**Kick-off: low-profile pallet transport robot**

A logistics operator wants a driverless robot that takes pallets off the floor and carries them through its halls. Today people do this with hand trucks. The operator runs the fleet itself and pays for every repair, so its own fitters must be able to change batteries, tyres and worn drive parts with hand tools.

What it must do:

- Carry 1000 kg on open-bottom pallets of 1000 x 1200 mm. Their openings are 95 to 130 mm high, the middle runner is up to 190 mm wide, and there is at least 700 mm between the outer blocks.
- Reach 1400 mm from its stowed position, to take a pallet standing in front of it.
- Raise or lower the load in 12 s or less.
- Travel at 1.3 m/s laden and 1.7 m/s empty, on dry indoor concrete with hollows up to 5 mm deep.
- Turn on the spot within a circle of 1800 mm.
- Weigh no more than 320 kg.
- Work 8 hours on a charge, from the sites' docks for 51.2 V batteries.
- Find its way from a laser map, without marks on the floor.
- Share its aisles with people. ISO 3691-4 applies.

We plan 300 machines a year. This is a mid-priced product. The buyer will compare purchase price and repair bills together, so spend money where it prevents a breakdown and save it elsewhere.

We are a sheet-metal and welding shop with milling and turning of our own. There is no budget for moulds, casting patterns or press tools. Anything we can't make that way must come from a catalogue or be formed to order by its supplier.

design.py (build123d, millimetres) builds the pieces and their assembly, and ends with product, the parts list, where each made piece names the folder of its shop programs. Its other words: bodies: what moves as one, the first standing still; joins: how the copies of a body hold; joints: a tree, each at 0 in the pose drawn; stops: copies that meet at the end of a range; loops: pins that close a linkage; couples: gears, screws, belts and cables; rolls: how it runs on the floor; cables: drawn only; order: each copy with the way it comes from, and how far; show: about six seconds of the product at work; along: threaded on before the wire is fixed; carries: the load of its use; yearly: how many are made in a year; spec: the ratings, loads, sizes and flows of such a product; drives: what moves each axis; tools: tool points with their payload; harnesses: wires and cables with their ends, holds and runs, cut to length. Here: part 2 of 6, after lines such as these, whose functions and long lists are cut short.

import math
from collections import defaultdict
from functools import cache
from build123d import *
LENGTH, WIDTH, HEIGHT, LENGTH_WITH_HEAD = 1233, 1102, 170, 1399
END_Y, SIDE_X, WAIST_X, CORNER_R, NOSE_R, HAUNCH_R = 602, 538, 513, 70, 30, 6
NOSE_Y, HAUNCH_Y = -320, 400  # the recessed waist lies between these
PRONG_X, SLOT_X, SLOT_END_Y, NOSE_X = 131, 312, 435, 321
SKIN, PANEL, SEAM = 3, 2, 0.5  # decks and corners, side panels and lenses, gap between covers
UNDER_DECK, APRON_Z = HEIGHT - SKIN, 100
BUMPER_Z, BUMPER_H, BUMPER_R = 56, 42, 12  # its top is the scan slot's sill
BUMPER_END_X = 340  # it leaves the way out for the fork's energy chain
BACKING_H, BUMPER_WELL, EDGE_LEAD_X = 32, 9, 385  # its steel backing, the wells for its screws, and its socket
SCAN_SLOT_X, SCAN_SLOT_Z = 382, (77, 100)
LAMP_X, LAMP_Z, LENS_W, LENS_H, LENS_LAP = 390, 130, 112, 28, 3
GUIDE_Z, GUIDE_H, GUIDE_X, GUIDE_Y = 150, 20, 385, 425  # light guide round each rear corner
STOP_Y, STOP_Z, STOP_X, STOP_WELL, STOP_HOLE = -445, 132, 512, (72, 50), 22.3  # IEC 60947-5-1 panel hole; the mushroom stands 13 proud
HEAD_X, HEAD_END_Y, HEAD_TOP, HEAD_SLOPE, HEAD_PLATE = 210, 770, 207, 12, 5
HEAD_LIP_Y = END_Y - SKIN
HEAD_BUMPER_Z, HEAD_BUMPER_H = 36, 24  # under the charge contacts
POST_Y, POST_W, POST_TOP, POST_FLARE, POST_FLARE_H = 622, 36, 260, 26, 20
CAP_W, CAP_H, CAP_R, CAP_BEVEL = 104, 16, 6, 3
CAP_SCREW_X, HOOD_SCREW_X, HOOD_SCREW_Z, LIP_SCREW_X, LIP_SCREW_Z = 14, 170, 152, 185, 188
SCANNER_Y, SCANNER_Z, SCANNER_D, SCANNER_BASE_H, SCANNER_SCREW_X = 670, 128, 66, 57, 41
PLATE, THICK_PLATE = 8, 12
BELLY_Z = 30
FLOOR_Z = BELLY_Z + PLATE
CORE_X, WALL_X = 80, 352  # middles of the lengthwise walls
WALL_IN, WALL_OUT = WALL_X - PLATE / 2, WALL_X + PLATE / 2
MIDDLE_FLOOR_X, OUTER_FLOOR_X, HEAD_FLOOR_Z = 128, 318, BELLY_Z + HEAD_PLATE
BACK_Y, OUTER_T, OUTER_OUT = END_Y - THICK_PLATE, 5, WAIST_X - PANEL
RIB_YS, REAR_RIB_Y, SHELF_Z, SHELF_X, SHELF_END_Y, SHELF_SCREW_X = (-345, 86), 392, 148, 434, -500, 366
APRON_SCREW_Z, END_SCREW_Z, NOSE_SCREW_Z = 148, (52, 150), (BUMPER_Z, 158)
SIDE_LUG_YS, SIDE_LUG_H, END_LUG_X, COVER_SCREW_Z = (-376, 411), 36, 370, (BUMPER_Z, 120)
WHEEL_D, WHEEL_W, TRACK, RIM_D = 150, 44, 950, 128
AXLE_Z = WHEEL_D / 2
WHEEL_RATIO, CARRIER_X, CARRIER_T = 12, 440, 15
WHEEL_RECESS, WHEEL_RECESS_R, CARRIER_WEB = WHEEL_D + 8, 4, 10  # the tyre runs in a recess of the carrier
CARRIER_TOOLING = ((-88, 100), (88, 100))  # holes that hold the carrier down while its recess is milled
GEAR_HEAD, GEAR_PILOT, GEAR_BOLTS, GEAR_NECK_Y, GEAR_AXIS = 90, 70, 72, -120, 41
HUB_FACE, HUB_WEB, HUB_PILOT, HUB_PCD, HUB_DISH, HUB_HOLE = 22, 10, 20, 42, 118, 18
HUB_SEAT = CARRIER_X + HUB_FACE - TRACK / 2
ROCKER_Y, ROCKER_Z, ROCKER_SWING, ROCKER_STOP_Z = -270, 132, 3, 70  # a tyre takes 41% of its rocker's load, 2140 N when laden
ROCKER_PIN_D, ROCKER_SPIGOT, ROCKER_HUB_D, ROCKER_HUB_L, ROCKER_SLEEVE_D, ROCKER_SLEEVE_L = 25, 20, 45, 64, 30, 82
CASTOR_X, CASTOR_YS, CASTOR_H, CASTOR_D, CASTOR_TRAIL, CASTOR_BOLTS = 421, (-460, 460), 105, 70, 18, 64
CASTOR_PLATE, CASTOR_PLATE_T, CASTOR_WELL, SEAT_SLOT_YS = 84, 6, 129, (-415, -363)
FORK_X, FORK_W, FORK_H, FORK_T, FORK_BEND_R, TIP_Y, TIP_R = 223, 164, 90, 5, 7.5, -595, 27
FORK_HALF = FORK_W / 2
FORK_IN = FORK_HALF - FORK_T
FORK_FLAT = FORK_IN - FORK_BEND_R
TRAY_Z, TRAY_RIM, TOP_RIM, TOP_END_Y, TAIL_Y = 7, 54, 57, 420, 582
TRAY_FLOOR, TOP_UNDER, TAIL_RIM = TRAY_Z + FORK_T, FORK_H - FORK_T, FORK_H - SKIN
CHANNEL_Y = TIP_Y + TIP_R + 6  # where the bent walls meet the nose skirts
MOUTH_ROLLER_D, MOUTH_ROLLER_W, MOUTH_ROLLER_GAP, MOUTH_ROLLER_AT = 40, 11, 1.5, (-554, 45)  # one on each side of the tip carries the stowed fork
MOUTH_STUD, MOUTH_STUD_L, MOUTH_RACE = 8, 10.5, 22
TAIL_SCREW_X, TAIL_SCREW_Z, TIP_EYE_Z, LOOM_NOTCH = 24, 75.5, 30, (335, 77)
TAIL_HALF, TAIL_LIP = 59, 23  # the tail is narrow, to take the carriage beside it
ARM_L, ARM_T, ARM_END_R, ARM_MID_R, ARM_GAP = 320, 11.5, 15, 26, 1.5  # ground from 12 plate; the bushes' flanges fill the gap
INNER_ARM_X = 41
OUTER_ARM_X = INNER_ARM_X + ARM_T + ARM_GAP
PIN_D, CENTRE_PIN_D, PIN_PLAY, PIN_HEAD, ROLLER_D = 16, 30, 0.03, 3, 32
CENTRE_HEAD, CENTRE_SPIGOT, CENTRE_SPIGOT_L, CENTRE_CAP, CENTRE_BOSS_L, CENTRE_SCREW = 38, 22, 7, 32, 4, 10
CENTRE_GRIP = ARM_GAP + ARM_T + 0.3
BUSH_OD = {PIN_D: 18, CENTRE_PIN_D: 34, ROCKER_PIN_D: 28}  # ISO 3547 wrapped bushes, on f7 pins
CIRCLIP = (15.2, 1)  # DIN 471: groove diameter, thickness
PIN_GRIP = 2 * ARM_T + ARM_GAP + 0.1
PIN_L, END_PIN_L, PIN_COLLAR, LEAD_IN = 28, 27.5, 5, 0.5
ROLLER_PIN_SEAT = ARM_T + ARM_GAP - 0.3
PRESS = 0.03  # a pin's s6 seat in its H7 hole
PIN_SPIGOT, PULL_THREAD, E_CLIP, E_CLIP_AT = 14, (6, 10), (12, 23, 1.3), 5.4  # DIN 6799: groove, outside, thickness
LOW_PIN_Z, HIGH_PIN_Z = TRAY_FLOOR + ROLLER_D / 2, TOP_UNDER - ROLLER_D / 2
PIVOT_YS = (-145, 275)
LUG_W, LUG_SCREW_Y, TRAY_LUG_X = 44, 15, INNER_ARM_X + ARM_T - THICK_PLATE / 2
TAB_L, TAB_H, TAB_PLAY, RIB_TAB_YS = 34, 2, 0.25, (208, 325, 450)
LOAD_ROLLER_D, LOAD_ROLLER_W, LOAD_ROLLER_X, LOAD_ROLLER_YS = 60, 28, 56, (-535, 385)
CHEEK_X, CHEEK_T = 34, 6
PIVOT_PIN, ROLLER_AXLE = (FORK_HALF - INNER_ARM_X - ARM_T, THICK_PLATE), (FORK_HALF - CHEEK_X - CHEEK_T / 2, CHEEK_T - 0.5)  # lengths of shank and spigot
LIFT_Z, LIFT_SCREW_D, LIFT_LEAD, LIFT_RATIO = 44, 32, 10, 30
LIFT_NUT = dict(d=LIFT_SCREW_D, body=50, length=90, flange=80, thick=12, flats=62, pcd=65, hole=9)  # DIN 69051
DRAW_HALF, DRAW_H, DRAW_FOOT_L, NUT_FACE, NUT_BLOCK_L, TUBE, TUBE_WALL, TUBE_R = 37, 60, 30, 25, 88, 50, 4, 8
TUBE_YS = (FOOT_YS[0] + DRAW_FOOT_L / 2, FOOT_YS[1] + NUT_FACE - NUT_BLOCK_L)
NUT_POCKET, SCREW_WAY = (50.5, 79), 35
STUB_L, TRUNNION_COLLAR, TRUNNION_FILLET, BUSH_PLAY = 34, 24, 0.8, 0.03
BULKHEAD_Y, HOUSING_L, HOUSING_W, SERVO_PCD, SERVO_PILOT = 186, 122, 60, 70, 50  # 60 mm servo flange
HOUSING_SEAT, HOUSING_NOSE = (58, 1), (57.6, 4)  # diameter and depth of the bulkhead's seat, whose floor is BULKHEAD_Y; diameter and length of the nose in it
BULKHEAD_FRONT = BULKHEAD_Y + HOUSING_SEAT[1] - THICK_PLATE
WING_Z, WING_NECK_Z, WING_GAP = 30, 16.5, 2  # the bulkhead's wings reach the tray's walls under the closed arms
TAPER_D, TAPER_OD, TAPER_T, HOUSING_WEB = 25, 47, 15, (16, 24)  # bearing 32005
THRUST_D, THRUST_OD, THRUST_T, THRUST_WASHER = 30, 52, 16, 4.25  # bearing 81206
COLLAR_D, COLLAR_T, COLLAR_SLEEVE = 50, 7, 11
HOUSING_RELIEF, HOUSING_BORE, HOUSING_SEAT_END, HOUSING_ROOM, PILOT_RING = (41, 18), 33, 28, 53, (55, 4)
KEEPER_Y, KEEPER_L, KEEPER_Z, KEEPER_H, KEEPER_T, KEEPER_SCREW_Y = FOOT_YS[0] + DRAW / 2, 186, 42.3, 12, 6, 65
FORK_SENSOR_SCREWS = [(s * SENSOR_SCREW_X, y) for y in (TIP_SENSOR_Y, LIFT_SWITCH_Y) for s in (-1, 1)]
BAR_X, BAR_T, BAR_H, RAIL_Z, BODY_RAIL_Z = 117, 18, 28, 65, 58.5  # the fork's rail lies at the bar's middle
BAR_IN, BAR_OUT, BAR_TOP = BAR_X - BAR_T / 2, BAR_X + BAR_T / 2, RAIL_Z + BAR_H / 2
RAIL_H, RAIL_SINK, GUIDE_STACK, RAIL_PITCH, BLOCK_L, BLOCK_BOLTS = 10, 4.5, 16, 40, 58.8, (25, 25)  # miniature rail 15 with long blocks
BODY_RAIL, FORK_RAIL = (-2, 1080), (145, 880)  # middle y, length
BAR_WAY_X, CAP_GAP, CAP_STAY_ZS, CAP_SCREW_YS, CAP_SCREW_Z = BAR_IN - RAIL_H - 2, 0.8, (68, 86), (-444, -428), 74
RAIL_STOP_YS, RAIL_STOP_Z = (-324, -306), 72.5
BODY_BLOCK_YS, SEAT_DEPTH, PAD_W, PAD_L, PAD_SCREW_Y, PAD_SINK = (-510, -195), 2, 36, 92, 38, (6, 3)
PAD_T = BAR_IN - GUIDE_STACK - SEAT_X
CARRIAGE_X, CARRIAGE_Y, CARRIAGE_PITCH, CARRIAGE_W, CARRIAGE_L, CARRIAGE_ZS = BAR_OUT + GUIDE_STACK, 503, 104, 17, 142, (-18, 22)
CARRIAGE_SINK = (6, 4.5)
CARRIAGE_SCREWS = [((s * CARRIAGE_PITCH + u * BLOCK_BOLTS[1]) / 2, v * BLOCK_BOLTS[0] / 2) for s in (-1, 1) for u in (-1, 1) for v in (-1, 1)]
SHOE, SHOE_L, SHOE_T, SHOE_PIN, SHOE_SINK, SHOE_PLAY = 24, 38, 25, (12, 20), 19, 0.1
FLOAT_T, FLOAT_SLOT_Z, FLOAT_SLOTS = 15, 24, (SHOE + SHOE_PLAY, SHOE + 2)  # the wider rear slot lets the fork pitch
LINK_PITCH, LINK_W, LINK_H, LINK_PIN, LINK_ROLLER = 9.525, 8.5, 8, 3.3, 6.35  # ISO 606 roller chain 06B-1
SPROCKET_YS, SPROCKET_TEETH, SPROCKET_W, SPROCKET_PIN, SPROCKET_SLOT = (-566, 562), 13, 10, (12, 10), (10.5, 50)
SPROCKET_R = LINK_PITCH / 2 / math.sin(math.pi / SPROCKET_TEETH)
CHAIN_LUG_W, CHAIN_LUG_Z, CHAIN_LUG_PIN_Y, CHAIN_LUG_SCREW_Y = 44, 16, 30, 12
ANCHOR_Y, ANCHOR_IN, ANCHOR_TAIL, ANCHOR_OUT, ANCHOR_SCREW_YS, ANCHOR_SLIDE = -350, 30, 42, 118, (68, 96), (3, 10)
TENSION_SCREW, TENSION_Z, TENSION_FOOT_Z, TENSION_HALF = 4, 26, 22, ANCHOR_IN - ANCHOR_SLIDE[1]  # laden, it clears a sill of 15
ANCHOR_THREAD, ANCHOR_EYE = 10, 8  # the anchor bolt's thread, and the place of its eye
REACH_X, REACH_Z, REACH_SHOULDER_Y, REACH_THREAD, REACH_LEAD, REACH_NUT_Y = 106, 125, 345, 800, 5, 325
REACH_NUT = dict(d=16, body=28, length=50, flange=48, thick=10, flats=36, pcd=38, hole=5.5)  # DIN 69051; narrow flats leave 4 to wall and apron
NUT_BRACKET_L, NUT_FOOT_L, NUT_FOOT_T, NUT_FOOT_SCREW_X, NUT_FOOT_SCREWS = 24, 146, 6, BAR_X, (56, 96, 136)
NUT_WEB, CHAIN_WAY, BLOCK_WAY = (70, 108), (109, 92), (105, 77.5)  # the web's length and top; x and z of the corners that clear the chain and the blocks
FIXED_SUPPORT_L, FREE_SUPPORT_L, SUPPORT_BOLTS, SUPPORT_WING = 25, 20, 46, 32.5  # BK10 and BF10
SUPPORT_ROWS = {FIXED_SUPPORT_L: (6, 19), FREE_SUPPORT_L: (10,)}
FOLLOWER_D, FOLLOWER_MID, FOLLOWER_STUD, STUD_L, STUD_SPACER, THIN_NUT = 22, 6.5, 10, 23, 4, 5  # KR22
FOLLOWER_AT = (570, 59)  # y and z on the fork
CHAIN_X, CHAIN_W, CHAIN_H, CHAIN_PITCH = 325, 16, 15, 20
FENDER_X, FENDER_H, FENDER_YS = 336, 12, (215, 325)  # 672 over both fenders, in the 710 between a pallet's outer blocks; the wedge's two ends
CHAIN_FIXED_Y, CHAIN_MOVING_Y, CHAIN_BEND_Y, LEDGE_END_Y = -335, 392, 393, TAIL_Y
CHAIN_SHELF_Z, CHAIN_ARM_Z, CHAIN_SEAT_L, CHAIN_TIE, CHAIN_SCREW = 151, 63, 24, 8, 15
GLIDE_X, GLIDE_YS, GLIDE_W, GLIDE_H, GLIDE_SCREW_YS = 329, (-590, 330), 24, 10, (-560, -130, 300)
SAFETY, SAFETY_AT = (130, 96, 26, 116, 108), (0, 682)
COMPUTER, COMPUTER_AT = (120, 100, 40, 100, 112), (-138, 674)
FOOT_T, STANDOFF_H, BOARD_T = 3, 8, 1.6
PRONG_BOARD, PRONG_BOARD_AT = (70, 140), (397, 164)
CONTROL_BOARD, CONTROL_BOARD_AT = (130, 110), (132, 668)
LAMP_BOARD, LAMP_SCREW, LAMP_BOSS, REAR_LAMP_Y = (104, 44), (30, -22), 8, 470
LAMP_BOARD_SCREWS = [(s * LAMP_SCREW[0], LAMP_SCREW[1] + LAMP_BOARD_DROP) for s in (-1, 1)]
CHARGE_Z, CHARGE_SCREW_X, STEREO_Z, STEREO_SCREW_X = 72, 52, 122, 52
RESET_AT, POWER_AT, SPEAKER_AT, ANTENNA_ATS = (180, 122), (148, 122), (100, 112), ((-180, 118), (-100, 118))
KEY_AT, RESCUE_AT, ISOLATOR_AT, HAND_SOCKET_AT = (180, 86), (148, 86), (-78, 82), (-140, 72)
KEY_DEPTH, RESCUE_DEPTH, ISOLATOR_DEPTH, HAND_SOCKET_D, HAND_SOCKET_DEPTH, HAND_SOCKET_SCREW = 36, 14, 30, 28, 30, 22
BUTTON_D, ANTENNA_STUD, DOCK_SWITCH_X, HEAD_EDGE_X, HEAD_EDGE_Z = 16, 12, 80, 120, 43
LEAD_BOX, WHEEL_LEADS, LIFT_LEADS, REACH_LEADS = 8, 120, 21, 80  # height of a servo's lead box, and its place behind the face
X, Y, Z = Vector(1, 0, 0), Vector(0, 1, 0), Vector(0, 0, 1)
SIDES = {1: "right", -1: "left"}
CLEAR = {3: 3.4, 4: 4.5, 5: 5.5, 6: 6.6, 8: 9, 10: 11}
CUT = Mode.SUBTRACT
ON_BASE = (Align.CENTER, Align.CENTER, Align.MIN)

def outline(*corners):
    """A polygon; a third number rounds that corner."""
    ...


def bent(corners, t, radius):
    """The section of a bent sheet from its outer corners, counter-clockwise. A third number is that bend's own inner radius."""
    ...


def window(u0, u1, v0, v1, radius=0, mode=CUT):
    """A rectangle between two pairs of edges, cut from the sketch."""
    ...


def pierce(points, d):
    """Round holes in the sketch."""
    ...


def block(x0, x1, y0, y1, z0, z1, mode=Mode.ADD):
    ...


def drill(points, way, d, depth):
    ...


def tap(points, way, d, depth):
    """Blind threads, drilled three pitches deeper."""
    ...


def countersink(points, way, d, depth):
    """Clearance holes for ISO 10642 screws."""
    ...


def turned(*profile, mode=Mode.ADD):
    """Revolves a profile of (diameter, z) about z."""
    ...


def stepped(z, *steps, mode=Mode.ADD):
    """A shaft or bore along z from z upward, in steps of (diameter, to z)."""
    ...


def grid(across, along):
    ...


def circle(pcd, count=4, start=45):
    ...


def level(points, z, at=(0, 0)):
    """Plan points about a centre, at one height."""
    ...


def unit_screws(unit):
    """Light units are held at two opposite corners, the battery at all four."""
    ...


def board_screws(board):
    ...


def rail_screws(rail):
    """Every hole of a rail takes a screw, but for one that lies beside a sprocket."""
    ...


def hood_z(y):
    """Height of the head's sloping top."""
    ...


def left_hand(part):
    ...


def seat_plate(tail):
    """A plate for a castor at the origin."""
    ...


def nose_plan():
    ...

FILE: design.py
@cache
def make_right_nose():
    """Above the scan slot."""
    with BuildPart() as p:
        with BuildSketch(Plane.XY.offset(SCAN_SLOT_Z[1])):
            add(nose_plan())
        extrude(amount=UNDER_DECK - SCAN_SLOT_Z[1])
        with BuildSketch(Plane.XZ.offset(END_Y)):
            window(LAMP_X - LENS_W / 2, LAMP_X + LENS_W / 2, LAMP_Z - LENS_H / 2, LAMP_Z + LENS_H / 2, 6, Mode.ADD)
        extrude(amount=-SKIN, mode=CUT)
        with BuildSketch(Plane.YZ.offset(SIDE_X)):
            with Locations((STOP_Y, STOP_Z)):
                RectangleRounded(*STOP_WELL, 8)
        extrude(amount=-SKIN, mode=CUT)
        drill([(WALL_X, -END_Y, NOSE_SCREW_Z[1])], Y, CLEAR[4], SKIN)
        drill([(SIDE_X, SIDE_LUG_YS[0], COVER_SCREW_Z[1])], -X, CLEAR[4], SKIN)
    return p.part


@cache
def make_left_nose():
    return left_hand(make_right_nose())


@cache
def make_right_skirt():
    """Below the nose's scan slot; it backs the bumper."""
    with BuildPart() as p:
        with BuildSketch(Plane.XY.offset(FLOOR_Z)):
            add(nose_plan())
        extrude(amount=SCAN_SLOT_Z[0] - FLOOR_Z)
        with BuildSketch(Plane.XZ.offset(END_Y)):
            window(SLOT_X, BUMPER_END_X, FLOOR_Z + GLIDE_H, HEIGHT, 2, Mode.ADD)  # the energy chain runs out here
            with Locations((EDGE_LEAD_X, BUMPER_Z)):
                RectangleRounded(16, 16, 4)  # for the bumper's plug
        extrude(amount=-SKIN, mode=CUT)
        drill([(WALL_X, -END_Y, NOSE_SCREW_Z[0])], Y, CLEAR[4], SKIN)
        drill([(SIDE_X, SIDE_LUG_YS[0], COVER_SCREW_Z[0])], -X, CLEAR[4], SKIN)
    return p.part


@cache
def make_left_skirt():
    return left_hand(make_right_skirt())


@cache
def make_stop_well():
    """Welded behind the nose's side; the origin is the stop button's seat."""
    half, rim = STOP_WELL[0] / 2 + 5, SIDE_X - SKIN - STOP_X
    with BuildPart() as p:
        with BuildSketch():
            add(bent([(rim, half), (-SKIN, half), (-SKIN, -half), (rim, -half)], SKIN, SKIN))
        extrude(amount=STOP_WELL[1] / 2, both=True)
        drill([(0, 0, 0)], -X, STOP_HOLE, SKIN)
    return p.part


@cache
def make_right_corner():
    with BuildPart() as p:
        with BuildSketch(Plane.XY.offset(FLOOR_Z)):
            add(bent([(OUTER_OUT, HAUNCH_Y), (SIDE_X, HAUNCH_Y), (SIDE_X, END_Y, CORNER_R - SKIN), (WALL_OUT + SEAM, END_Y)], SKIN, HAUNCH_R - SKIN))
        extrude(amount=UNDER_DECK - FLOOR_Z)
        block(SCAN_SLOT_X, WIDTH, HAUNCH_Y, END_Y, *SCAN_SLOT_Z, CUT)
        block(GUIDE_X, WIDTH, GUIDE_Y, END_Y, GUIDE_Z - GUIDE_H / 2, GUIDE_Z + GUIDE_H / 2, CUT)
        drill([(SIDE_X, SIDE_LUG_YS[1], z) for z in COVER_SCREW_Z], -X, CLEAR[4], SKIN)
        drill([(END_LUG_X, END_Y, z) for z in COVER_SCREW_Z], -Y, CLEAR[4], SKIN)
    return p.part


@cache
def make_left_corner():
    return left_hand(make_right_corner())


@cache
def make_cover_lug():
    with BuildPart() as p:
        with BuildSketch(Plane.YZ):
            add(outline((-12, FLOOR_Z), (12, FLOOR_Z), (12, COVER_SCREW_Z[1] + 10, 5), (-12, COVER_SCREW_Z[1] + 10, 5)))
            pierce([(0, z) for z in COVER_SCREW_Z], 4)
        extrude(amount=PLATE / 2, both=True)
    return p.part


@cache
def make_side_lug():
    """Stands out from the outer wall, above or below the scan slot; x = 0 is the cover's inside."""
    with BuildPart() as p:
        with BuildSketch(Plane.XZ):
            window(OUTER_OUT - SIDE_X + SKIN, 0, -SIDE_LUG_H / 2, SIDE_LUG_H / 2, mode=Mode.ADD)
        extrude(amount=PLATE / 2, both=True)
        tap([(0, 0, 0)], -X, 4, 10)
    return p.part


@cache
def make_lamp_lens():
    with BuildPart() as p:
        with BuildSketch():
            RectangleRounded(LENS_W + 2 * LENS_LAP, LENS_H + 2 * LENS_LAP, 6)
        extrude(amount=PANEL)
    return p.part


@cache
def make_light_guide():
    side, end = SIDE_X - SKIN, END_Y - SKIN
    with BuildPart() as p:
        with BuildSketch():
            add(bent([(side, GUIDE_Y - LENS_LAP), (side, end), (GUIDE_X - LENS_LAP, end)], PANEL, CORNER_R - SKIN - PANEL))
        extrude(amount=GUIDE_H / 2 + LENS_LAP, both=True)
    return p.part


# ================================================================ head
@cache
def make_head_tray():
    drop = SKIN / math.cos(math.radians(HEAD_SLOPE)) + 0.3
    with BuildPart() as p:
        with BuildSketch(Plane.XZ.offset(-HEAD_END_Y)):
            add(bent([(-HEAD_X, HEAD_TOP), (-HEAD_X, BELLY_Z), (HEAD_X, BELLY_Z), (HEAD_X, HEAD_TOP)], HEAD_PLATE, HEAD_PLATE))
        extrude(amount=HEAD_END_Y - END_Y)
        with BuildSketch(Plane.YZ):
            add(outline((END_Y, 0), (HEAD_END_Y, 0), (HEAD_END_Y, hood_z(HEAD_END_Y) - drop, 4), (END_Y, hood_z(END_Y) - drop, 4)))
            with Locations(*((645 + 14 * k, 110) for k in range(7))):
                SlotOverall(50, 5, rotation=90, mode=CUT)  # vents
        extrude(amount=HEAD_X, both=True, mode=Mode.INTERSECT)
        for unit, at in ((COMPUTER, COMPUTER_AT), (SAFETY, SAFETY_AT)):
            drill(level(unit_screws(unit), BELLY_Z, at), Z, 4, HEAD_PLATE)
        drill(level(board_screws(CONTROL_BOARD), BELLY_Z, CONTROL_BOARD_AT), Z, 3, HEAD_PLATE)
    return p.part


@cache
def make_head_plate():
    """The head's end wall, with the charge contacts, stereo camera, speaker, switches, sockets and aerials"""
    half = HEAD_X - HEAD_PLATE
    with BuildPart() as p:
        with BuildSketch(Plane.XZ):
            window(-half, half, HEAD_FLOOR_Z, UNDER_DECK - 3, HEAD_PLATE + 1, Mode.ADD)
            window(-40, 40, CHARGE_Z - 12, CHARGE_Z + 12, 4)
            window(-42, 42, STEREO_Z - 9, STEREO_Z + 9, 8)
            window(HEAD_EDGE_X - 6, HEAD_EDGE_X + 6, BELLY_Z, HEAD_BUMPER_Z + HEAD_BUMPER_H / 2, 3)  # for the safety edge's plug
            pierce([RESET_AT, POWER_AT, KEY_AT], BUTTON_D)
            pierce([(DOCK_SWITCH_X, CHARGE_Z)], 8)
            pierce([*ANTENNA_ATS, RESCUE_AT, ISOLATOR_AT], ANTENNA_STUD)
            with Locations(HAND_SOCKET_AT):
                pierce([(0, 0)], HAND_SOCKET_D + 1)
                pierce([(s * HAND_SOCKET_SCREW, 0) for s in SIDES], 4)
            with Locations(SPEAKER_AT):
                pierce([(0, 0), *circle(24, 6, 0)], 7)
            pierce([(s * x, z) for s in SIDES for x, z in ((CHARGE_SCREW_X, CHARGE_Z), (HOOD_SCREW_X, HOOD_SCREW_Z))], 4)
            pierce([(s * STEREO_SCREW_X, STEREO_Z) for s in SIDES], CLEAR[4])
        extrude(amount=HEAD_PLATE)
    return p.part


@cache
def make_head_hood():
    """Its front lip closes the step above the deck."""
    end, slot = HEAD_END_Y + SKIN, POST_W / 2 + POST_FLARE + 1
    slope = Plane((0, SCANNER_Y, hood_z(SCANNER_Y)), X, Z.rotate(Axis.X, -HEAD_SLOPE))
    with BuildPart() as p:
        with BuildSketch(Plane.YZ):
            add(bent([(end, HOOD_SCREW_Z - 10), (end, hood_z(end)), (HEAD_LIP_Y, HEAD_TOP), (HEAD_LIP_Y, HEIGHT + SEAM)], SKIN, SKIN))
        extrude(amount=HEAD_X, both=True)
        with BuildSketch(slope):
            RectangleRounded(SCANNER_D + 6, SCANNER_D + 8, 12)
            window(-slot, slot, POST_Y - SCANNER_Y - 3, POST_Y - SCANNER_Y + THICK_PLATE + 1, 1, Mode.ADD)
        extrude(amount=-SKIN, mode=CUT)
        drill([(s * HOOD_SCREW_X, end, HOOD_SCREW_Z) for s in SIDES], -Y, CLEAR[4], SKIN)
        countersink([(s * LIP_SCREW_X, HEAD_LIP_Y, LIP_SCREW_Z) for s in SIDES], Y, 4, SKIN)
    return p.part


@cache
def make_scanner_shelf():
    with BuildPart() as p:
        with BuildSketch():
            add(outline((-52, END_Y), (52, END_Y), (52, SCANNER_Y + 30, 10), (-52, SCANNER_Y + 30, 10)))
            pierce([(s * SCANNER_SCREW_X, SCANNER_Y) for s in SIDES], 4)
        extrude(amount=-PLATE)
    return p.part


@cache
def make_post():
    """Flares into the cap."""
    neck, wide, hood = POST_W / 2, POST_W / 2 + POST_FLARE, hood_z(POST_Y)
    shoulder = [(neck, hood - THICK_PLATE, 2), (wide, hood - THICK_PLATE, 2), (wide, hood, 1), (neck, hood, 5)]  # fills the hood's slot
    half = [(neck, SCANNER_Z), *shoulder, (neck, POST_TOP - POST_FLARE_H, 15), (wide, POST_TOP - 2), (wide, POST_TOP)]
    with BuildPart() as p:
        with BuildSketch(Plane.XZ):
            add(outline(*half, *((-c[0], *c[1:]) for c in half[::-1])))
        extrude(amount=-THICK_PLATE)
        tap([(s * CAP_SCREW_X, THICK_PLATE / 2, POST_TOP) for s in SIDES], -Z, 5, 16)
    return p.part


@cache
def make_post_cap():
    """A flat guard over the scanner, bevelled underneath."""
    with BuildPart() as p:
        with BuildSketch():
            RectangleRounded(CAP_W, CAP_W, CAP_R)
        extrude(amount=CAP_H)
        chamfer(p.edges().group_by(Axis.Z)[0], CAP_BEVEL)
        chamfer(p.edges().group_by(Axis.Z)[-1], LEAD_IN)
        countersink([(s * CAP_SCREW_X, POST_Y + THICK_PLATE / 2 - SCANNER_Y, CAP_H) for s in SIDES], -Z, 5, CAP_H)
    return p.part


# ================================================================ wheel unit
@cache
def make_wheel_hub():
    """z = 0 is the middle of the tread; the deeper dish opens away from the reducer."""
    half, web, dish, outer = WHEEL_W / 2, HUB_SEAT, HUB_DISH, HUB_SEAT + HUB_WEB
    with BuildPart() as p:
        turned((HUB_PILOT + 1, web), (dish, web), (dish, -half), (RIM_D - 2, -half), (RIM_D, 1 - half), (RIM_D, half - 1),
               (RIM_D - 2, half), (dish, half), (dish, outer), (HUB_PILOT, outer), (HUB_PILOT, web + 0.5))
        drill(level(circle(HUB_PCD, 6, 0), web), Z, CLEAR[6], HUB_WEB)
        drill(level(circle(84, 6, 30), web), Z, HUB_HOLE, HUB_WEB)
    return p.part


def stop_face(rib_y):
    """The stretch of the rocker's lower edge that lands flat in this rib's slot at full swing."""
    swing = math.copysign(ROCKER_SWING, rib_y - ROCKER_Y)
    ends = (Vector(rib_y + y - ROCKER_Y, ROCKER_STOP_Z - ROCKER_Z).rotate(Axis.Z, swing) for y in (-14, 10))
    return [(ROCKER_Y + end.X, ROCKER_Z + end.Y) for end in ends]


@cache
def make_wheel_carrier():
    """The right rocker's arm: gearmotor at the rear, hub in the middle, and a slot in its nose for the castor's seat. x = 0 is the gearmotor's face."""
    head, nose, leads = GEAR_HEAD / 2, SEAT_SLOT_YS[0], GEAR_NECK_Y - WHEEL_LEADS
    front, rear = map(stop_face, RIB_YS)
    with BuildPart() as p:
        with BuildSketch(Plane.YZ):
            add(outline((nose, CASTOR_H - 18, 4), *front, (leads - 40, 48, 10), (-head - 25, 50, 10), (-head - 3, AXLE_Z - head, 6), (head + 3, AXLE_Z - head, 6),
                        *rear, (rear[1][0], 112, 6), (head, 124, 20),
                        (ROCKER_Y + 110, ROCKER_Z + 2, 60), (ROCKER_Y, ROCKER_Z + ROCKER_HUB_D / 2 + 11, 60), (nose, ROCKER_Z + 6, 10)))
            pierce([(ROCKER_Y, ROCKER_Z)], ROCKER_HUB_D + 0.2)
            window(nose - 1, SEAT_SLOT_YS[1], CASTOR_H - 0.3, CASTOR_H + THICK_PLATE)
            window(leads - 23, leads + 23, AXLE_Z - 15, AXLE_Z + 15, 5)  # the motor's lead box
            pierce([(0, AXLE_Z)], GEAR_PILOT + 0.4)
            pierce([(u, AXLE_Z + v) for u, v in grid(GEAR_BOLTS, GEAR_BOLTS)], CLEAR[6])
            pierce(CARRIER_TOOLING, CLEAR[6])
        extrude(amount=CARRIER_T)
        with BuildPart(Plane((CARRIER_WEB, 0, AXLE_Z), x_dir=Z, z_dir=X), mode=CUT) as recess:
            Cylinder(WHEEL_RECESS / 2, CARRIER_T, align=ON_BASE)
            fillet(recess.faces().sort_by(Axis.X)[0].edges(), WHEEL_RECESS_R)
    return p.part


@cache
def make_left_wheel_carrier():
    return left_hand(make_wheel_carrier())


@cache
def make_rocker_seat():
    return seat_plate(SEAT_SLOT_YS[1] - CASTOR_YS[0])


@cache
def make_rocker_hub():
    with BuildPart() as p:
        add(ring(BUSH_OD[ROCKER_PIN_D], ROCKER_HUB_D, ROCKER_HUB_L))
        chamfer(p.edges().filter_by(GeomType.CIRCLE).group_by(SortBy.RADIUS)[0], LEAD_IN)
    return p.part


@cache
def make_rocker_pin():
    """Spans the prong from wall to wall; z = 0 is its shoulder on the prong wall."""
    shank, spigot, end = ROCKER_PIN_D - PIN_PLAY, ROCKER_SPIGOT - PIN_PLAY, OUTER_OUT - WALL_OUT - SEAM
    with BuildPart() as p:
        stepped(SEAM - PLATE, (spigot, 0), (shank, end))
        chamfer([face.edge() for face in p.faces().filter_by(Plane.XY).sort_by(Axis.Z)[::2]], LEAD_IN)
        chamfer(p.edges().filter_by(GeomType.CIRCLE).group_by(SortBy.RADIUS)[-1].sort_by(Axis.Z)[0], LEAD_IN)
        tap([(0, 0, end)], -Z, *PULL_THREAD)
        drill([(shank, 0, SHELF_SCREW_X - WALL_OUT)], -X, 5, 2 * shank)
    return p.part


@cache
def make_rocker_sleeve():
    """Sets the rocker's place on its pin; a screw through it keeps the pin."""
    with BuildPart() as p:
        add(ring(ROCKER_PIN_D, ROCKER_SLEEVE_D, ROCKER_SLEEVE_L))
        drill([(0, 0, SHELF_SCREW_X - WALL_OUT - SEAM / 2)], X, CLEAR[5], ROCKER_SLEEVE_D)
    return p.part


# ================================================================ reach
@cache
def make_right_reach_bar():
    """A sprocket stands in each forked end, and the chain runs over and under the bar."""
    half, notch = BAR_T / 2, BAR_TOP - NUT_FOOT_T
    with BuildPart() as p:
        with BuildSketch(Plane.YZ):
            with Locations((sum(SPROCKET_YS) / 2, RAIL_Z)):
                SlotCenterToCenter(SPROCKET_YS[1] - SPROCKET_YS[0], BAR_H)
            window(REACH_NUT_Y - NUT_FOOT_L - PIN_PLAY, REACH_NUT_Y + PIN_PLAY, notch, BAR_TOP)  # keys the nut bracket
        extrude(amount=half, both=True)
        with BuildSketch(Plane.XY.offset(RAIL_Z)):
            with Locations(*((0, y) for y in SPROCKET_YS)):
                RectangleRounded(*SPROCKET_SLOT, 5)
        extrude(amount=BAR_H / 2, both=True, mode=CUT)
        for y, side in zip(SPROCKET_YS, (-1, 1)):  # the cap keeps the front pin, the fork's rail the rear one
            for d, depth in zip(SPROCKET_PIN, (half, BAR_T)):
                drill([(side * half, y, RAIL_Z)], -side * X, d, depth)
        tap([(-half, y, BODY_RAIL_Z) for y in rail_screws(BODY_RAIL)], X, 3, 6)
        tap([(half, y, RAIL_Z) for y in rail_screws(FORK_RAIL)], -X, 3, 6)
        tap([(-half, y, CAP_SCREW_Z) for y in CAP_SCREW_YS], X, 4, 9)
        countersink([(-half, y, RAIL_STOP_Z) for y in RAIL_STOP_YS], X, 5, BAR_T)
        tap([(NUT_FOOT_SCREW_X - BAR_X, REACH_NUT_Y - y, notch) for y in NUT_FOOT_SCREWS], -Z, 5, 12)
    return p.part


@cache
def make_left_reach_bar():
    return left_hand(make_right_reach_bar())


@cache
def make_sprocket_pin():
    with BuildPart() as p:
        stepped(0.1, (SPROCKET_PIN[0] - 0.01, (BAR_T + SPROCKET_SLOT[0]) / 2), (SPROCKET_PIN[1] - 0.01, BAR_T - 0.1))
        chamfer([face.edge() for face in p.faces().filter_by(Plane.XY).sort_by(Axis.Z)[::2]], LEAD_IN)
    return p.part


@cache
def make_rail_stop():
    """Keeps the carriage on its rail if the chain should part."""
    with BuildPart() as p:
        with BuildSketch(Plane.YZ):
            window(RAIL_STOP_YS[0] - 9, RAIL_STOP_YS[1] + 9, BAR_TOP - BAR_H, BAR_TOP + 1, 2, Mode.ADD)
            pierce([(y, RAIL_STOP_Z) for y in RAIL_STOP_YS], 5)
        extrude(amount=THICK_PLATE / 2, both=True)
    return p.part


@cache
def make_guide_pad():
    """Carries a guide block on the core wall's seat. z runs outward from the wall."""
    with BuildPart() as p:
        Box(PAD_W, PAD_L, PAD_T, align=ON_BASE)
        drill(level(grid(*BLOCK_BOLTS), 0), Z, CLEAR[3], PAD_T)
        drill(level(grid(*BLOCK_BOLTS), 0), Z, *PAD_SINK)
        drill([(0, s * PAD_SCREW_Y, 0) for s in SIDES], Z, CLEAR[5], PAD_T)
    return p.part


@cache
def make_support_packing():
    """Lies under a screw support in its milled seat."""
    with BuildPart() as p:
        with BuildSketch(Plane.YZ):
            RectangleRounded(FIXED_SUPPORT_L, 60, 1)
            with Locations(*((0, s * SUPPORT_BOLTS / 2) for s in SIDES)):
                SlotCenterToCenter(SUPPORT_ROWS[FIXED_SUPPORT_L][1] - SUPPORT_ROWS[FIXED_SUPPORT_L][0], CLEAR[6], mode=CUT)
        extrude(amount=SEAT_DEPTH / 2, both=True)
    return p.part


@cache
def make_right_nut_bracket():
    """Its foot lies in the bar's notch, under the chain. y = 0 is the face that takes the nut's flange."""
    half, foot = REACH_NUT["flats"] / 2, BAR_TOP - NUT_FOOT_T
    inner, outer, top = REACH_X - half, REACH_X + half, REACH_Z + 20
    with BuildPart() as p:
        block(inner, outer, -NUT_FOOT_L, 0, foot, CHAIN_WAY[1])
        block(inner, outer, -NUT_WEB[0], 0, foot, NUT_WEB[1])
        block(CHAIN_WAY[0], outer, -NUT_FOOT_L, 0, BAR_TOP, top, CUT)
        block(inner, outer, -NUT_BRACKET_L, 0, CHAIN_WAY[1], top)
        block(inner, BLOCK_WAY[0], -NUT_FOOT_L, 0, foot, BLOCK_WAY[1], CUT)
        drill([(REACH_X, 0, REACH_Z)], -Y, REACH_NUT["body"] + 0.5, NUT_BRACKET_L)
        tap([(REACH_X + u, 0, REACH_Z + v) for u, v in circle(REACH_NUT["pcd"])], -Y, 5, 12)
        countersink([(NUT_FOOT_SCREW_X, -y, BAR_TOP) for y in NUT_FOOT_SCREWS], -Z, 5, NUT_FOOT_T)
    return p.part


@cache
def make_left_nut_bracket():
    return left_hand(make_right_nut_bracket())

@cache
def make_chain_anchor():
    """Slides on the floor. Its tail hangs below it, where a hex key has room to draw it in and tension the chain."""
    axis = RAIL_Z - SPROCKET_R
    top = axis + LINK_H / 2
    with BuildPart() as p:
        with BuildSketch(Plane.YZ):
            add(outline((ANCHOR_IN, TENSION_FOOT_Z), (ANCHOR_TAIL, TENSION_FOOT_Z), (ANCHOR_TAIL, FLOOR_Z), (ANCHOR_OUT, FLOOR_Z), (ANCHOR_OUT, top), (ANCHOR_IN, top, 4)))
        extrude(amount=THICK_PLATE / 2, both=True)
        drill([(0, ANCHOR_IN, TENSION_Z)], Y, CLEAR[TENSION_SCREW], ANCHOR_TAIL - ANCHOR_IN)
        drill([(0, y, FLOOR_Z) for y in ANCHOR_SCREW_YS], Z, 6, top - FLOOR_Z)
        tap([(0, ANCHOR_OUT, axis)], -Y, 5, ANCHOR_THREAD + 2)
    return p.part


@cache
def make_tension_lug():
    """Welded under the floor, along its sides; each anchor's tension screw goes into one end."""
    with BuildPart() as p:
        with BuildSketch(Plane.XY.offset(TENSION_FOOT_Z)):
            Rectangle(14, 2 * TENSION_HALF)
        extrude(amount=BELLY_Z - TENSION_FOOT_Z)
        drill([(0, -TENSION_HALF, TENSION_Z)], Y, TENSION_SCREW, 2 * TENSION_HALF)
    return p.part


@cache
def make_fork_carriage():
    """x = 0 is the face on the two guide blocks, z = 0 the rail's height."""
    with BuildPart() as p:
        block(0, CARRIAGE_W, -CARRIAGE_L / 2, CARRIAGE_L / 2, *CARRIAGE_ZS)
        block(0, CARRIAGE_W, -CHAIN_LUG_W / 2 - 0.1, CHAIN_LUG_W / 2 + 0.1, CHAIN_LUG_Z, CARRIAGE_ZS[1], CUT)  # keys the chain lug
        drill([(0, s * CARRIAGE_PITCH / 2, 0) for s in SIDES], X, 10, CARRIAGE_W)
        drill([(CARRIAGE_W, *at) for at in CARRIAGE_SCREWS], -X, CLEAR[3], CARRIAGE_W)
        drill([(CARRIAGE_W, *at) for at in CARRIAGE_SCREWS], -X, *CARRIAGE_SINK)
        tap([(CARRIAGE_W / 2, s * CHAIN_LUG_SCREW_Y, CHAIN_LUG_Z) for s in SIDES], -Z, 5, 10)
    return p.part


@cache
def make_chain_lug():
    """Reaches from the carriage into the chain's upper run; a connecting link goes through each end of its bar."""
    inner, outer, end = BAR_X - LINK_W / 2, BAR_X + LINK_W / 2, CHAIN_LUG_PIN_Y + LINK_H / 2
    half = [(inner, end), (outer, end), (outer, CHAIN_LUG_W / 2, 2), (CARRIAGE_X + CARRIAGE_W - 1, CHAIN_LUG_W / 2, 1)]
    with BuildPart() as p:
        with BuildSketch():
            add(outline(*half, *((c[0], -c[1], *c[2:]) for c in half[::-1])))
        extrude(amount=PLATE)
        drill([(inner, s * CHAIN_LUG_PIN_Y, PLATE / 2) for s in SIDES], X, LINK_PIN, LINK_W)
        countersink([(CARRIAGE_X + CARRIAGE_W / 2, s * CHAIN_LUG_SCREW_Y, PLATE) for s in SIDES], -Z, 5, PLATE)
    return p.part


@cache
def make_float_shoe():
    """Turns on a shoulder screw along z; its two grooves slide on the float plate."""
    flange = (SHOE_T - FLOAT_T) / 2 - SHOE_PLAY
    with BuildPart() as p:
        Box(SHOE, SHOE_L, SHOE_T, align=ON_BASE)
        for s in SIDES:
            block(-SHOE, SHOE, s * SHOE / 2, s * SHOE_L, flange, SHOE_T - flange, CUT)
        stepped(0, (SHOE_PIN[0], SHOE_PIN[1] - SHOE_PLAY), (SHOE_SINK, SHOE_T), mode=CUT)
    return p.part


# ================================================================ fork
def tip_plan():
    """The rounded end of a fork's flat, with a relief where each bend stops."""
    half = [(FORK_FLAT - 2, CHANNEL_Y), (FORK_FLAT - 2, CHANNEL_Y - 4), (FORK_HALF, CHANNEL_Y - 4), (FORK_HALF, TIP_Y, TIP_R)]
    return outline(*half, *((-c[0], *c[1:]) for c in half[::-1]))


@cache
def make_fork_tray():
    seat_y, seat_z, wall_end = CHAIN_MOVING_Y - CHAIN_SEAT_L, CHAIN_ARM_Z - FORK_T, TOP_END_Y - 2
    roller_in, bend_top = LOAD_ROLLER_X - LOAD_ROLLER_W / 2 - 3, TRAY_FLOOR + FORK_BEND_R + 0.5
    with BuildPart() as p:
        with BuildSketch(Plane.XZ.offset(-TAIL_Y)):
            add(bent([(-FORK_HALF, seat_z), (-FORK_HALF, TRAY_Z), (FORK_HALF, TRAY_Z), (FORK_HALF, seat_z)], FORK_T, FORK_BEND_R))
        extrude(amount=TAIL_Y - CHANNEL_Y)
        with BuildSketch(Plane.YZ):
            window(TIP_Y, seat_y, TRAY_RIM, FORK_H, mode=Mode.ADD)
            window(wall_end, END_Y, TAIL_LIP, FORK_H, 4, Mode.ADD)
        extrude(amount=FORK_HALF, both=True, mode=CUT)
        with BuildSketch(Plane.XY.offset(TRAY_Z)):
            add(tip_plan())
        extrude(amount=FORK_T)
        for s in SIDES:
            for y in LOAD_ROLLER_YS:  # the roller windows run through the bend
                block(s * roller_in, s * FORK_HALF, y - 31, y + 27, 0, bend_top, CUT)
            wall = s * FORK_HALF
            drill([(wall, y, LOAD_ROLLER_D / 2) for y in LOAD_ROLLER_YS] + [(wall, y, LOW_PIN_Z) for y in PIVOT_YS], -s * X, PIN_D, FORK_T)
            drill([(wall, *MOUTH_ROLLER_AT)], -s * X, MOUTH_STUD, FORK_T)
            countersink([(wall, KEEPER_Y + v * KEEPER_SCREW_Y, KEEPER_Z) for v in SIDES], -s * X, 5, FORK_T)
        drill([(x, y, TRAY_Z) for x, y in FORK_SENSOR_SCREWS], Z, 3, FORK_T)
        with BuildSketch(Plane.XY.offset(TRAY_Z)):
            for places, size in (([(s * TRAY_LUG_X, y) for s in SIDES for y in PIVOT_YS], (THICK_PLATE, TAB_L)),
                                 ([(s * CHEEK_X, y) for s in SIDES for y in RIB_TAB_YS], (CHEEK_T, TAB_L)),
                                 ([(0, BULKHEAD_FRONT + THICK_PLATE / 2)], (TAB_L, THICK_PLATE))):
                with Locations(*places):
                    Rectangle(size[0] + TAB_PLAY, size[1] + TAB_PLAY)
                    with Locations(*grid(*size)):
                        Circle(1.25)  # corner reliefs
        extrude(amount=FORK_T, mode=CUT)
    return p.part


@cache
def make_fork_top():
    with BuildPart() as p:
        with BuildSketch(Plane.XZ.offset(-TOP_END_Y)):
            add(bent([(FORK_HALF, TOP_RIM), (FORK_HALF, FORK_H), (-FORK_HALF, FORK_H), (-FORK_HALF, TOP_RIM)], FORK_T, FORK_BEND_R))
        extrude(amount=TOP_END_Y - CHANNEL_Y)
        block(-FORK_HALF, FORK_HALF, LOOM_NOTCH[0], TOP_END_Y, TOP_RIM, LOOM_NOTCH[1], CUT)  # the loom comes in here
        with BuildSketch(Plane.XY.offset(TOP_UNDER)):
            add(tip_plan())
        extrude(amount=FORK_T)
        countersink([(u, y + v, FORK_H) for y in PIVOT_YS for u, v in grid(2 * OUTER_ARM_X + ARM_T, 2 * LUG_SCREW_Y)], -Z, 5, FORK_T)
    return p.part


def skirt_plan():
    return bent([(-FORK_HALF, CHANNEL_Y), (-FORK_HALF, TIP_Y), (FORK_HALF, TIP_Y), (FORK_HALF, CHANNEL_Y)], SKIN, TIP_R - SKIN)


@cache
def make_upper_tip():
    with BuildPart() as p:
        with BuildSketch(Plane.XY.offset(TOP_RIM)):
            add(skirt_plan())
        extrude(amount=TOP_UNDER - TOP_RIM)
    return p.part


@cache
def make_lower_tip():
    with BuildPart() as p:
        with BuildSketch(Plane.XY.offset(TRAY_FLOOR)):
            add(skirt_plan())
        extrude(amount=TRAY_RIM - TRAY_FLOOR)
        drill([(0, TIP_Y, TIP_EYE_Z)], Y, 11, SKIN)
    return p.part


def scissor_arm(centre_hole):
    lean = math.asin((ARM_MID_R - ARM_END_R) / (ARM_L / 2))
    y, z = ARM_L / 2 + ARM_END_R * math.sin(lean), ARM_END_R * math.cos(lean)
    waist = ARM_MID_R / math.cos(lean)
    ends = [(s * ARM_L / 2, 0) for s in SIDES]
    with BuildPart() as p:
        with BuildSketch(Plane.YZ):
            add(outline((-y, -z), (0, -waist), (y, -z), (y, z), (0, waist), (-y, z)))
            with Locations(*ends):
                Circle(ARM_END_R)
            pierce(ends, BUSH_OD[PIN_D])
            pierce([(0, 0)], centre_hole)
        extrude(amount=ARM_T / 2, both=True)
    return p.part


@cache
def make_scissor_arm():
    """The outer arm, which has the centre bush."""
    return scissor_arm(BUSH_OD[CENTRE_PIN_D])


@cache
def make_inner_arm():
    """The centre pin is clamped in it."""
    return scissor_arm(CENTRE_SPIGOT)


def tab(at, floor):
    """A tab that hangs into the tray's floor from that height in the sketch."""
    window(at - TAB_L / 2, at + TAB_L / 2, floor - TAB_H, floor, mode=Mode.ADD)


def lug_plan(foot, hole):
    """A lug round a pin at the origin; its foot lies at that height."""
    tip = -math.copysign(ARM_END_R, foot)
    with BuildSketch() as sketch:
        add(outline((-LUG_W / 2, foot), (LUG_W / 2, foot), (LUG_W / 2, tip, 16), (-LUG_W / 2, tip, 16)))
        pierce([(0, 0)], hole)
    return sketch.sketch


@cache
def make_tray_lug():
    with BuildPart() as p:
        with BuildSketch(Plane.YZ):
            add(lug_plan(TRAY_FLOOR - LOW_PIN_Z, PIN_SPIGOT))
            tab(0, TRAY_FLOOR - LOW_PIN_Z)
        extrude(amount=THICK_PLATE / 2, both=True)
    return p.part


@cache
def make_top_lug():
    with BuildPart() as p:
        with BuildSketch(Plane.YZ):
            add(lug_plan(TOP_UNDER - HIGH_PIN_Z, BUSH_OD[PIN_D]))
        extrude(amount=ARM_T / 2, both=True)
        tap([(0, s * LUG_SCREW_Y, TOP_UNDER - HIGH_PIN_Z) for s in SIDES], -Z, 5, 13)
    return p.part


@cache
def make_roller_cheek():
    with BuildPart() as p:
        with BuildSketch(Plane.YZ):
            add(lug_plan(TRAY_FLOOR - LOAD_ROLLER_D / 2, PIN_SPIGOT))
        extrude(amount=CHEEK_T / 2, both=True)
    return p.part


@cache
def make_drive_rib():
    """Spreads the screw's pull into the tray, and carries the rear roller's axle. Over the wing it laps half of the bulkhead's edge; the bead fills the outer corner."""
    axle, top, front, heel = LOAD_ROLLER_YS[1], LIFT_Z + HOUSING_W / 2, BULKHEAD_FRONT + THICK_PLATE / 2, BULKHEAD_FRONT + THICK_PLATE
    with BuildPart() as p:
        with BuildSketch(Plane.YZ):
            add(outline((heel, TRAY_FLOOR), (axle + 100, TRAY_FLOOR), (axle + 100, TAIL_LIP, 4), (axle + 50, 29, 10), (axle + 20, 46, 10),
                        (BULKHEAD_Y + 50, top, 20), (front, top), (front, WING_Z), (heel, WING_Z)))
            for y in RIB_TAB_YS:
                tab(y, TRAY_FLOOR)
            pierce([(axle, LOAD_ROLLER_D / 2)], PIN_SPIGOT)
        extrude(amount=CHEEK_T / 2, both=True)
    return p.part


@cache
def make_thrust_bulkhead():
    """Stands between the ribs; its wings are fillet welded to the tray's floor and walls, so that the screw's pull cannot dish the floor.

    y = 0 is the housing's seat, which is faced square to the pivot holes after welding.
    """
    rib, wall, arm_in, arm_out = CHEEK_X - CHEEK_T / 2, FORK_IN - TAB_PLAY, OUTER_ARM_X - WING_GAP, OUTER_ARM_X + ARM_T + WING_GAP
    foot, neck, wing, top = (z - LIFT_Z for z in (TRAY_FLOOR, WING_NECK_Z, WING_Z, TOP_UNDER))
    half = [(wall, foot, FORK_BEND_R), (wall, wing), (arm_out, wing), (arm_out, neck, 3), (arm_in, neck, 3), (arm_in, wing), (rib, wing), (rib, top)]
    with BuildPart() as p:
        with BuildSketch(Plane.XZ.offset(-HOUSING_SEAT[1])):
            add(outline(*half, *((-c[0], *c[1:]) for c in half[::-1])))  # the lowered top rests on it
            tab(0, TRAY_FLOOR - LIFT_Z)
            with Locations((0, 25)):
                SlotCenterToCenter(50, LIFT_SCREW_D + 3, rotation=90, mode=CUT)  # the screw drops in from above
            pierce(circle(SERVO_PCD), CLEAR[5])
        extrude(amount=THICK_PLATE)
        drill([(0, 0, 0)], Y, *HOUSING_SEAT)
    return p.part


@cache
def make_thrust_housing():
    """From its round nose at z = 0: the taper bearing, a web, the thrust bearing, the coupling's room and the seat of the reducer's pilot ring."""
    with BuildPart() as p:
        with BuildSketch(Plane.XY.offset(HOUSING_NOSE[1])):
            Rectangle(HOUSING_W, HOUSING_W)
        extrude(amount=HOUSING_L - HOUSING_NOSE[1])
        stepped(0, HOUSING_NOSE)
        stepped(0, (TAPER_OD, HOUSING_WEB[0]), HOUSING_RELIEF, (HOUSING_BORE, HOUSING_WEB[1]), (THRUST_OD, HOUSING_SEAT_END),
                (HOUSING_ROOM, HOUSING_L - PILOT_RING[1]), (PILOT_RING[0], HOUSING_L), mode=CUT)
        chamfer([e for e in p.edges().filter_by(GeomType.CIRCLE) if round(e.arc_center.Z) in (0, HOUSING_L) and e.radius <= PILOT_RING[0] / 2], LEAD_IN)
        tap(level(circle(SERVO_PCD), HOUSING_NOSE[1]), Z, 5, 18)
        tap(level(circle(SERVO_PCD), HOUSING_L), -Z, 5, 15)
    return p.part


@cache
def make_pilot_ring():
    """Centres the reducer in the housing, which is bored wide enough to pass the thrust bearing."""
    return ring(SERVO_PILOT, PILOT_RING[0] - 0.04, PILOT_RING[1] - 0.1)


@cache
def make_thrust_collar():
    """Centres the thrust bearing on the screw and backs its whole washer, which lies under z = 0."""
    with BuildPart() as p:
        stepped(-COLLAR_SLEEVE, (THRUST_D - PIN_PLAY, 0), (COLLAR_D, COLLAR_T))
        chamfer(p.edges().sort_by(Axis.Z)[0], LEAD_IN)
        stepped(-COLLAR_SLEEVE, (TAPER_D + PIN_PLAY, COLLAR_T), mode=CUT)
    return p.part


@cache
def make_nut_block():
    """The drawbar's rear end, with the rear scissor's two journals turned on it. y = 0 at these, z = 0 on the screw's axis."""
    with BuildPart() as journal:
        turned((0, DRAW_HALF - INNER_ARM_X), (TRUNNION_COLLAR, DRAW_HALF - INNER_ARM_X), (TRUNNION_COLLAR, 0), *pin_end(PIN_L))
        fillet(journal.edges().filter_by_position(Axis.Z, -0.1, 0.1).filter_by(GeomType.CIRCLE).sort_by(SortBy.RADIUS)[0], TRUNNION_FILLET)
    with BuildPart() as p:
        block(-DRAW_HALF, DRAW_HALF, NUT_FACE - NUT_BLOCK_L, NUT_FACE, -DRAW_H / 2, DRAW_H / 2)
        with Locations(*(Plane((s * INNER_ARM_X, 0, LOW_PIN_Z - LIFT_Z), z_dir=s * X) for s in SIDES)):
            add(journal.part)
        drill([(0, NUT_FACE, 0)], -Y, NUT_POCKET[0], NUT_POCKET[1])
        drill([(0, NUT_FACE, 0)], -Y, SCREW_WAY, NUT_BLOCK_L)
        tap([(u, NUT_FACE, v) for u, v in circle(LIFT_NUT["pcd"])], -Y, 8, 16)
    return p.part


@cache
def make_drawbar_foot():
    """Backs its pin right up to both arms. The hole is reamed after welding, within 0.05 from the nut block's journals: that times the two scissors."""
    half = [(INNER_ARM_X, -DRAW_H / 2), (INNER_ARM_X, 0), (DRAW_HALF, 0), (DRAW_HALF, DRAW_H / 2)]
    with BuildPart() as p:
        with BuildSketch(Plane.XZ):
            add(outline(*half, *((-x, z) for x, z in half[::-1])))
        extrude(amount=DRAW_FOOT_L / 2, both=True)
        drill([(-INNER_ARM_X, 0, LOW_PIN_Z - LIFT_Z)], X, PIN_D, 2 * INNER_ARM_X)
        drill([(0, 0, LOW_PIN_Z - LIFT_Z)], -Y, 4, DRAW_FOOT_L / 2)
    return p.part


@cache
def make_drawbar_tube():
    with BuildPart() as p:
        with BuildSketch(Plane.XZ):
            RectangleRounded(TUBE, TUBE, TUBE_R)
            RectangleRounded(TUBE - 2 * TUBE_WALL, TUBE - 2 * TUBE_WALL, TUBE_R - TUBE_WALL, mode=CUT)
        extrude(amount=(TUBE_YS[1] - TUBE_YS[0]) / 2, both=True)
    return p.part


def pin_end(length):
    """Profile of a pin's running part from its head at z = 0: shank, DIN 471 groove, lead-in."""
    shank, (groove, clip) = PIN_D - PIN_PLAY, CIRCLIP
    return [(shank, 0), (shank, PIN_GRIP), (groove, PIN_GRIP), (groove, PIN_GRIP + clip + 0.1), (shank, PIN_GRIP + clip + 0.1),
            (shank, length - LEAD_IN), (shank - 2 * LEAD_IN, length), (0, length)]


def headed_pin(seat_l):
    """Pressed in up to its head at z = 0, so that it cannot cock."""
    seat, head = BUSH_OD[PIN_D] + PRESS, PIN_D + PIN_COLLAR
    with BuildPart() as p:
        turned((0, -PIN_HEAD), (head, -PIN_HEAD), (head, 0), (seat, 0), (seat, seat_l - LEAD_IN), (seat - 2 * LEAD_IN, seat_l),
               (PIN_D - PIN_PLAY, seat_l), *pin_end(END_PIN_L)[1:])
    return p.part


@cache
def make_end_pin():
    """Sits in a top lug; an inner arm turns on its free end."""
    return headed_pin(ARM_T)


@cache
def make_roller_pin():
    """Sits in an outer arm; its shoulder keeps the top roller off the arm."""
    return headed_pin(ROLLER_PIN_SEAT)


@cache
def make_centre_pin():
    """Cap and screw draw its shoulder, at z = 0, onto the inner arm, so that it cannot cock: 10 kN presses the outer arm's bush with 35 MPa."""
    shank, spigot, end = CENTRE_PIN_D - PIN_PLAY, CENTRE_SPIGOT - PIN_PLAY / 2, -CENTRE_GRIP - PIN_HEAD
    with BuildPart() as p:
        turned((CENTRE_SCREW, CENTRE_SPIGOT_L), (spigot - 2 * LEAD_IN, CENTRE_SPIGOT_L), (spigot, CENTRE_SPIGOT_L - LEAD_IN), (spigot, 0),
               (shank - 2 * LEAD_IN, 0), (shank, -LEAD_IN), (shank, -CENTRE_GRIP), (CENTRE_HEAD, -CENTRE_GRIP), (CENTRE_HEAD, end), (CENTRE_SCREW, end))
    return p.part


@cache
def make_centre_cap():
    """Its flange lies on the inner arm at z = 0."""
    with BuildPart() as p:
        stepped(-PIN_HEAD, (CENTRE_CAP, 0), (CENTRE_SPIGOT - 0.1, CENTRE_BOSS_L))
        countersink([(0, 0, -PIN_HEAD)], Z, CENTRE_SCREW, PIN_HEAD + CENTRE_BOSS_L)
    return p.part


@cache
def make_foot_pin():
    """One axle through the drawbar's foot for both front arms."""
    half = [(d, INNER_ARM_X + z) for d, z in pin_end(STUB_L)[1:]]
    with BuildPart() as p:
        turned(*((d, -z) for d, z in half[::-1]), *half)
    return p.part


def tray_pin(shank_l, spigot_l):
    """Goes in through the tray's wall at z = 0. Its spigot is pressed home, so that it cannot turn in the soft plate; an E-clip secures it, and a screw draws it out."""
    shank, spigot, end, groove = PIN_D - PIN_PLAY, PIN_SPIGOT + PRESS, shank_l + spigot_l, E_CLIP_AT + E_CLIP[2] + 0.05
    with BuildPart() as p:
        turned((0, 0), (shank, 0), (shank, E_CLIP_AT), (E_CLIP[0], E_CLIP_AT), (E_CLIP[0], groove), (shank, groove), (shank, shank_l - 0.3),
               (shank - 0.6, shank_l), (spigot, shank_l), (spigot, end - LEAD_IN), (spigot - 2 * LEAD_IN, end), (0, end))
        tap([(0, 0, 0)], Z, *PULL_THREAD)
    return p.part


@cache
def make_pivot_pin():
    return tray_pin(*PIVOT_PIN)


@cache
def make_roller_axle():
    return tray_pin(*ROLLER_AXLE)


@cache
def make_scissor_roller():
    with BuildPart() as p:
        add(ring(PIN_D, ROLLER_D, ARM_T))
        chamfer(p.edges().filter_by(GeomType.CIRCLE).group_by(SortBy.RADIUS)[-1], LEAD_IN)
    return p.part


@cache
def make_keeper():
    """Holds the drawbar's front pin down on its track."""
    with BuildPart() as p:
        with BuildSketch(Plane.YZ):
            RectangleRounded(KEEPER_L, KEEPER_H, 2)
            pierce([(s * KEEPER_SCREW_Y, 0) for s in SIDES], 5)
        extrude(amount=KEEPER_T / 2, both=True)
    return p.part


@cache
def make_float_plate():
    """The tail's inner wall. The carriage's shoes slide in its two slots."""
    with BuildPart() as p:
        with BuildSketch(Plane.YZ):
            window(TOP_END_Y + 3, TAIL_Y - FORK_T, TRAY_FLOOR, TAIL_RIM, mode=Mode.ADD)
            for end, width in zip((-1, 1), FLOAT_SLOTS):
                y = CARRIAGE_Y + end * CARRIAGE_PITCH / 2
                window(y - width / 2, y + width / 2, FLOAT_SLOT_Z, HEIGHT, 6)
        extrude(amount=FLOAT_T / 2, both=True)
    return p.part


@cache
def make_tail_wall():
    """The tail's outer wall, which carries the rear follower."""
    with BuildPart() as p:
        with BuildSketch(Plane.YZ):
            add(outline((TOP_END_Y + 3, TRAY_FLOOR), (TAIL_Y, TRAY_FLOOR), (TAIL_Y, TAIL_RIM, 4), (TOP_END_Y + 3, TAIL_RIM, 4)))
            pierce([FOLLOWER_AT], FOLLOWER_STUD)
        extrude(amount=FORK_T / 2, both=True)
    return p.part


def fender_line():
    """The chain arm's outer edge, from the chain's moving end."""
    corners = ((FORK_X + FORK_HALF + 2 + PANEL, FENDER_YS[0]), (FENDER_X, FENDER_YS[1]), (FENDER_X, LEDGE_END_Y))
    return [(x - CHAIN_X, y - CHAIN_MOVING_Y) for x, y in corners]


@cache
def make_chain_arm():
    """Lies on the tray's rim and takes the chain's moving end at the origin; its ledge carries the chain out of the body."""
    rim, wall, (tip, shoulder, end) = FORK_X + FORK_IN - CHAIN_X, FORK_X + FORK_HALF - CHAIN_X, fender_line()
    with BuildPart() as p:
        with BuildSketch():
            add(outline((rim, -CHAIN_SEAT_L), (wall + 2, -CHAIN_SEAT_L), (wall + 2, tip[1]), tip, shoulder, end, (wall + 12, end[1], 3), (wall, 20), (rim, 20)))
            pierce([(0, -CHAIN_SCREW)], 4)
        extrude(amount=FORK_T / 2, both=True)
    return p.part


@cache
def make_chain_fender():
    """Stands on the chain arm's edge. Its wedge nudges a pallet's block aside, and the block then slides along it, clear of loom and chain."""
    with BuildPart() as p:
        with BuildSketch():
            add(bent(fender_line(), PANEL, PANEL))
        extrude(amount=FENDER_H / 2, both=True)
    return p.part


@cache
def make_tail_plate():
    with BuildPart() as p:
        with BuildSketch(Plane.XZ):
            window(-TAIL_HALF, TAIL_SCREW_X + 10, TRAY_FLOOR, TAIL_RIM - 5, mode=Mode.ADD)  # the rear ramp passes beside it
            window(TAIL_SCREW_X - 15, TAIL_HALF, FOLLOWER_AT[1] - 10, FOLLOWER_AT[1] + 10, 2)  # room to fit the rear follower
            pierce([(s * TAIL_SCREW_X, TAIL_SCREW_Z) for s in SIDES], 4)
        extrude(amount=FORK_T / 2, both=True)
    return p.part


@cache
def make_tail_cover():
    with BuildPart() as p:
        with BuildSketch(Plane.YZ):
            add(bent([(TAIL_Y + SKIN, TAIL_SCREW_Z - 10), (TAIL_Y + SKIN, FORK_H), (TOP_END_Y + 3, FORK_H)], SKIN, SKIN))
        extrude(amount=TAIL_HALF, both=True)
        countersink([(s * TAIL_SCREW_X, TAIL_Y + SKIN, TAIL_SCREW_Z) for s in SIDES], -Y, 4, SKIN)
    return p.part


# ================================================================ circuit boards
def bare_board(size, screws):
    with BuildPart() as p:
        with BuildSketch():
            Rectangle(*size)
            pierce(screws, 3.2)
        extrude(amount=BOARD_T)
    return p.part


@cache
def make_control_board():
    return bare_board(CONTROL_BOARD, board_screws(CONTROL_BOARD))


@cache
def make_prong_board():
    return bare_board(PRONG_BOARD, board_screws(PRONG_BOARD))


@cache
def make_lamp_board():
    return bare_board(LAMP_BOARD, LAMP_BOARD_SCREWS)


# ================================================================ bought parts, to their catalogue sizes
@cache
def ring(bore, d, length):
    with BuildPart() as p:
        with BuildSketch():
            Circle(d / 2)
            Circle(bore / 2, mode=CUT)
        extrude(amount=length)
    return p.part


def hexagon(flats, z, height, mode=Mode.ADD):
    with BuildSketch(Plane.XY.offset(z)) as sketch:
        RegularPolygon(flats / 2, 6, major_radius=False)
    extrude(sketch.sketch, amount=height, mode=mode)
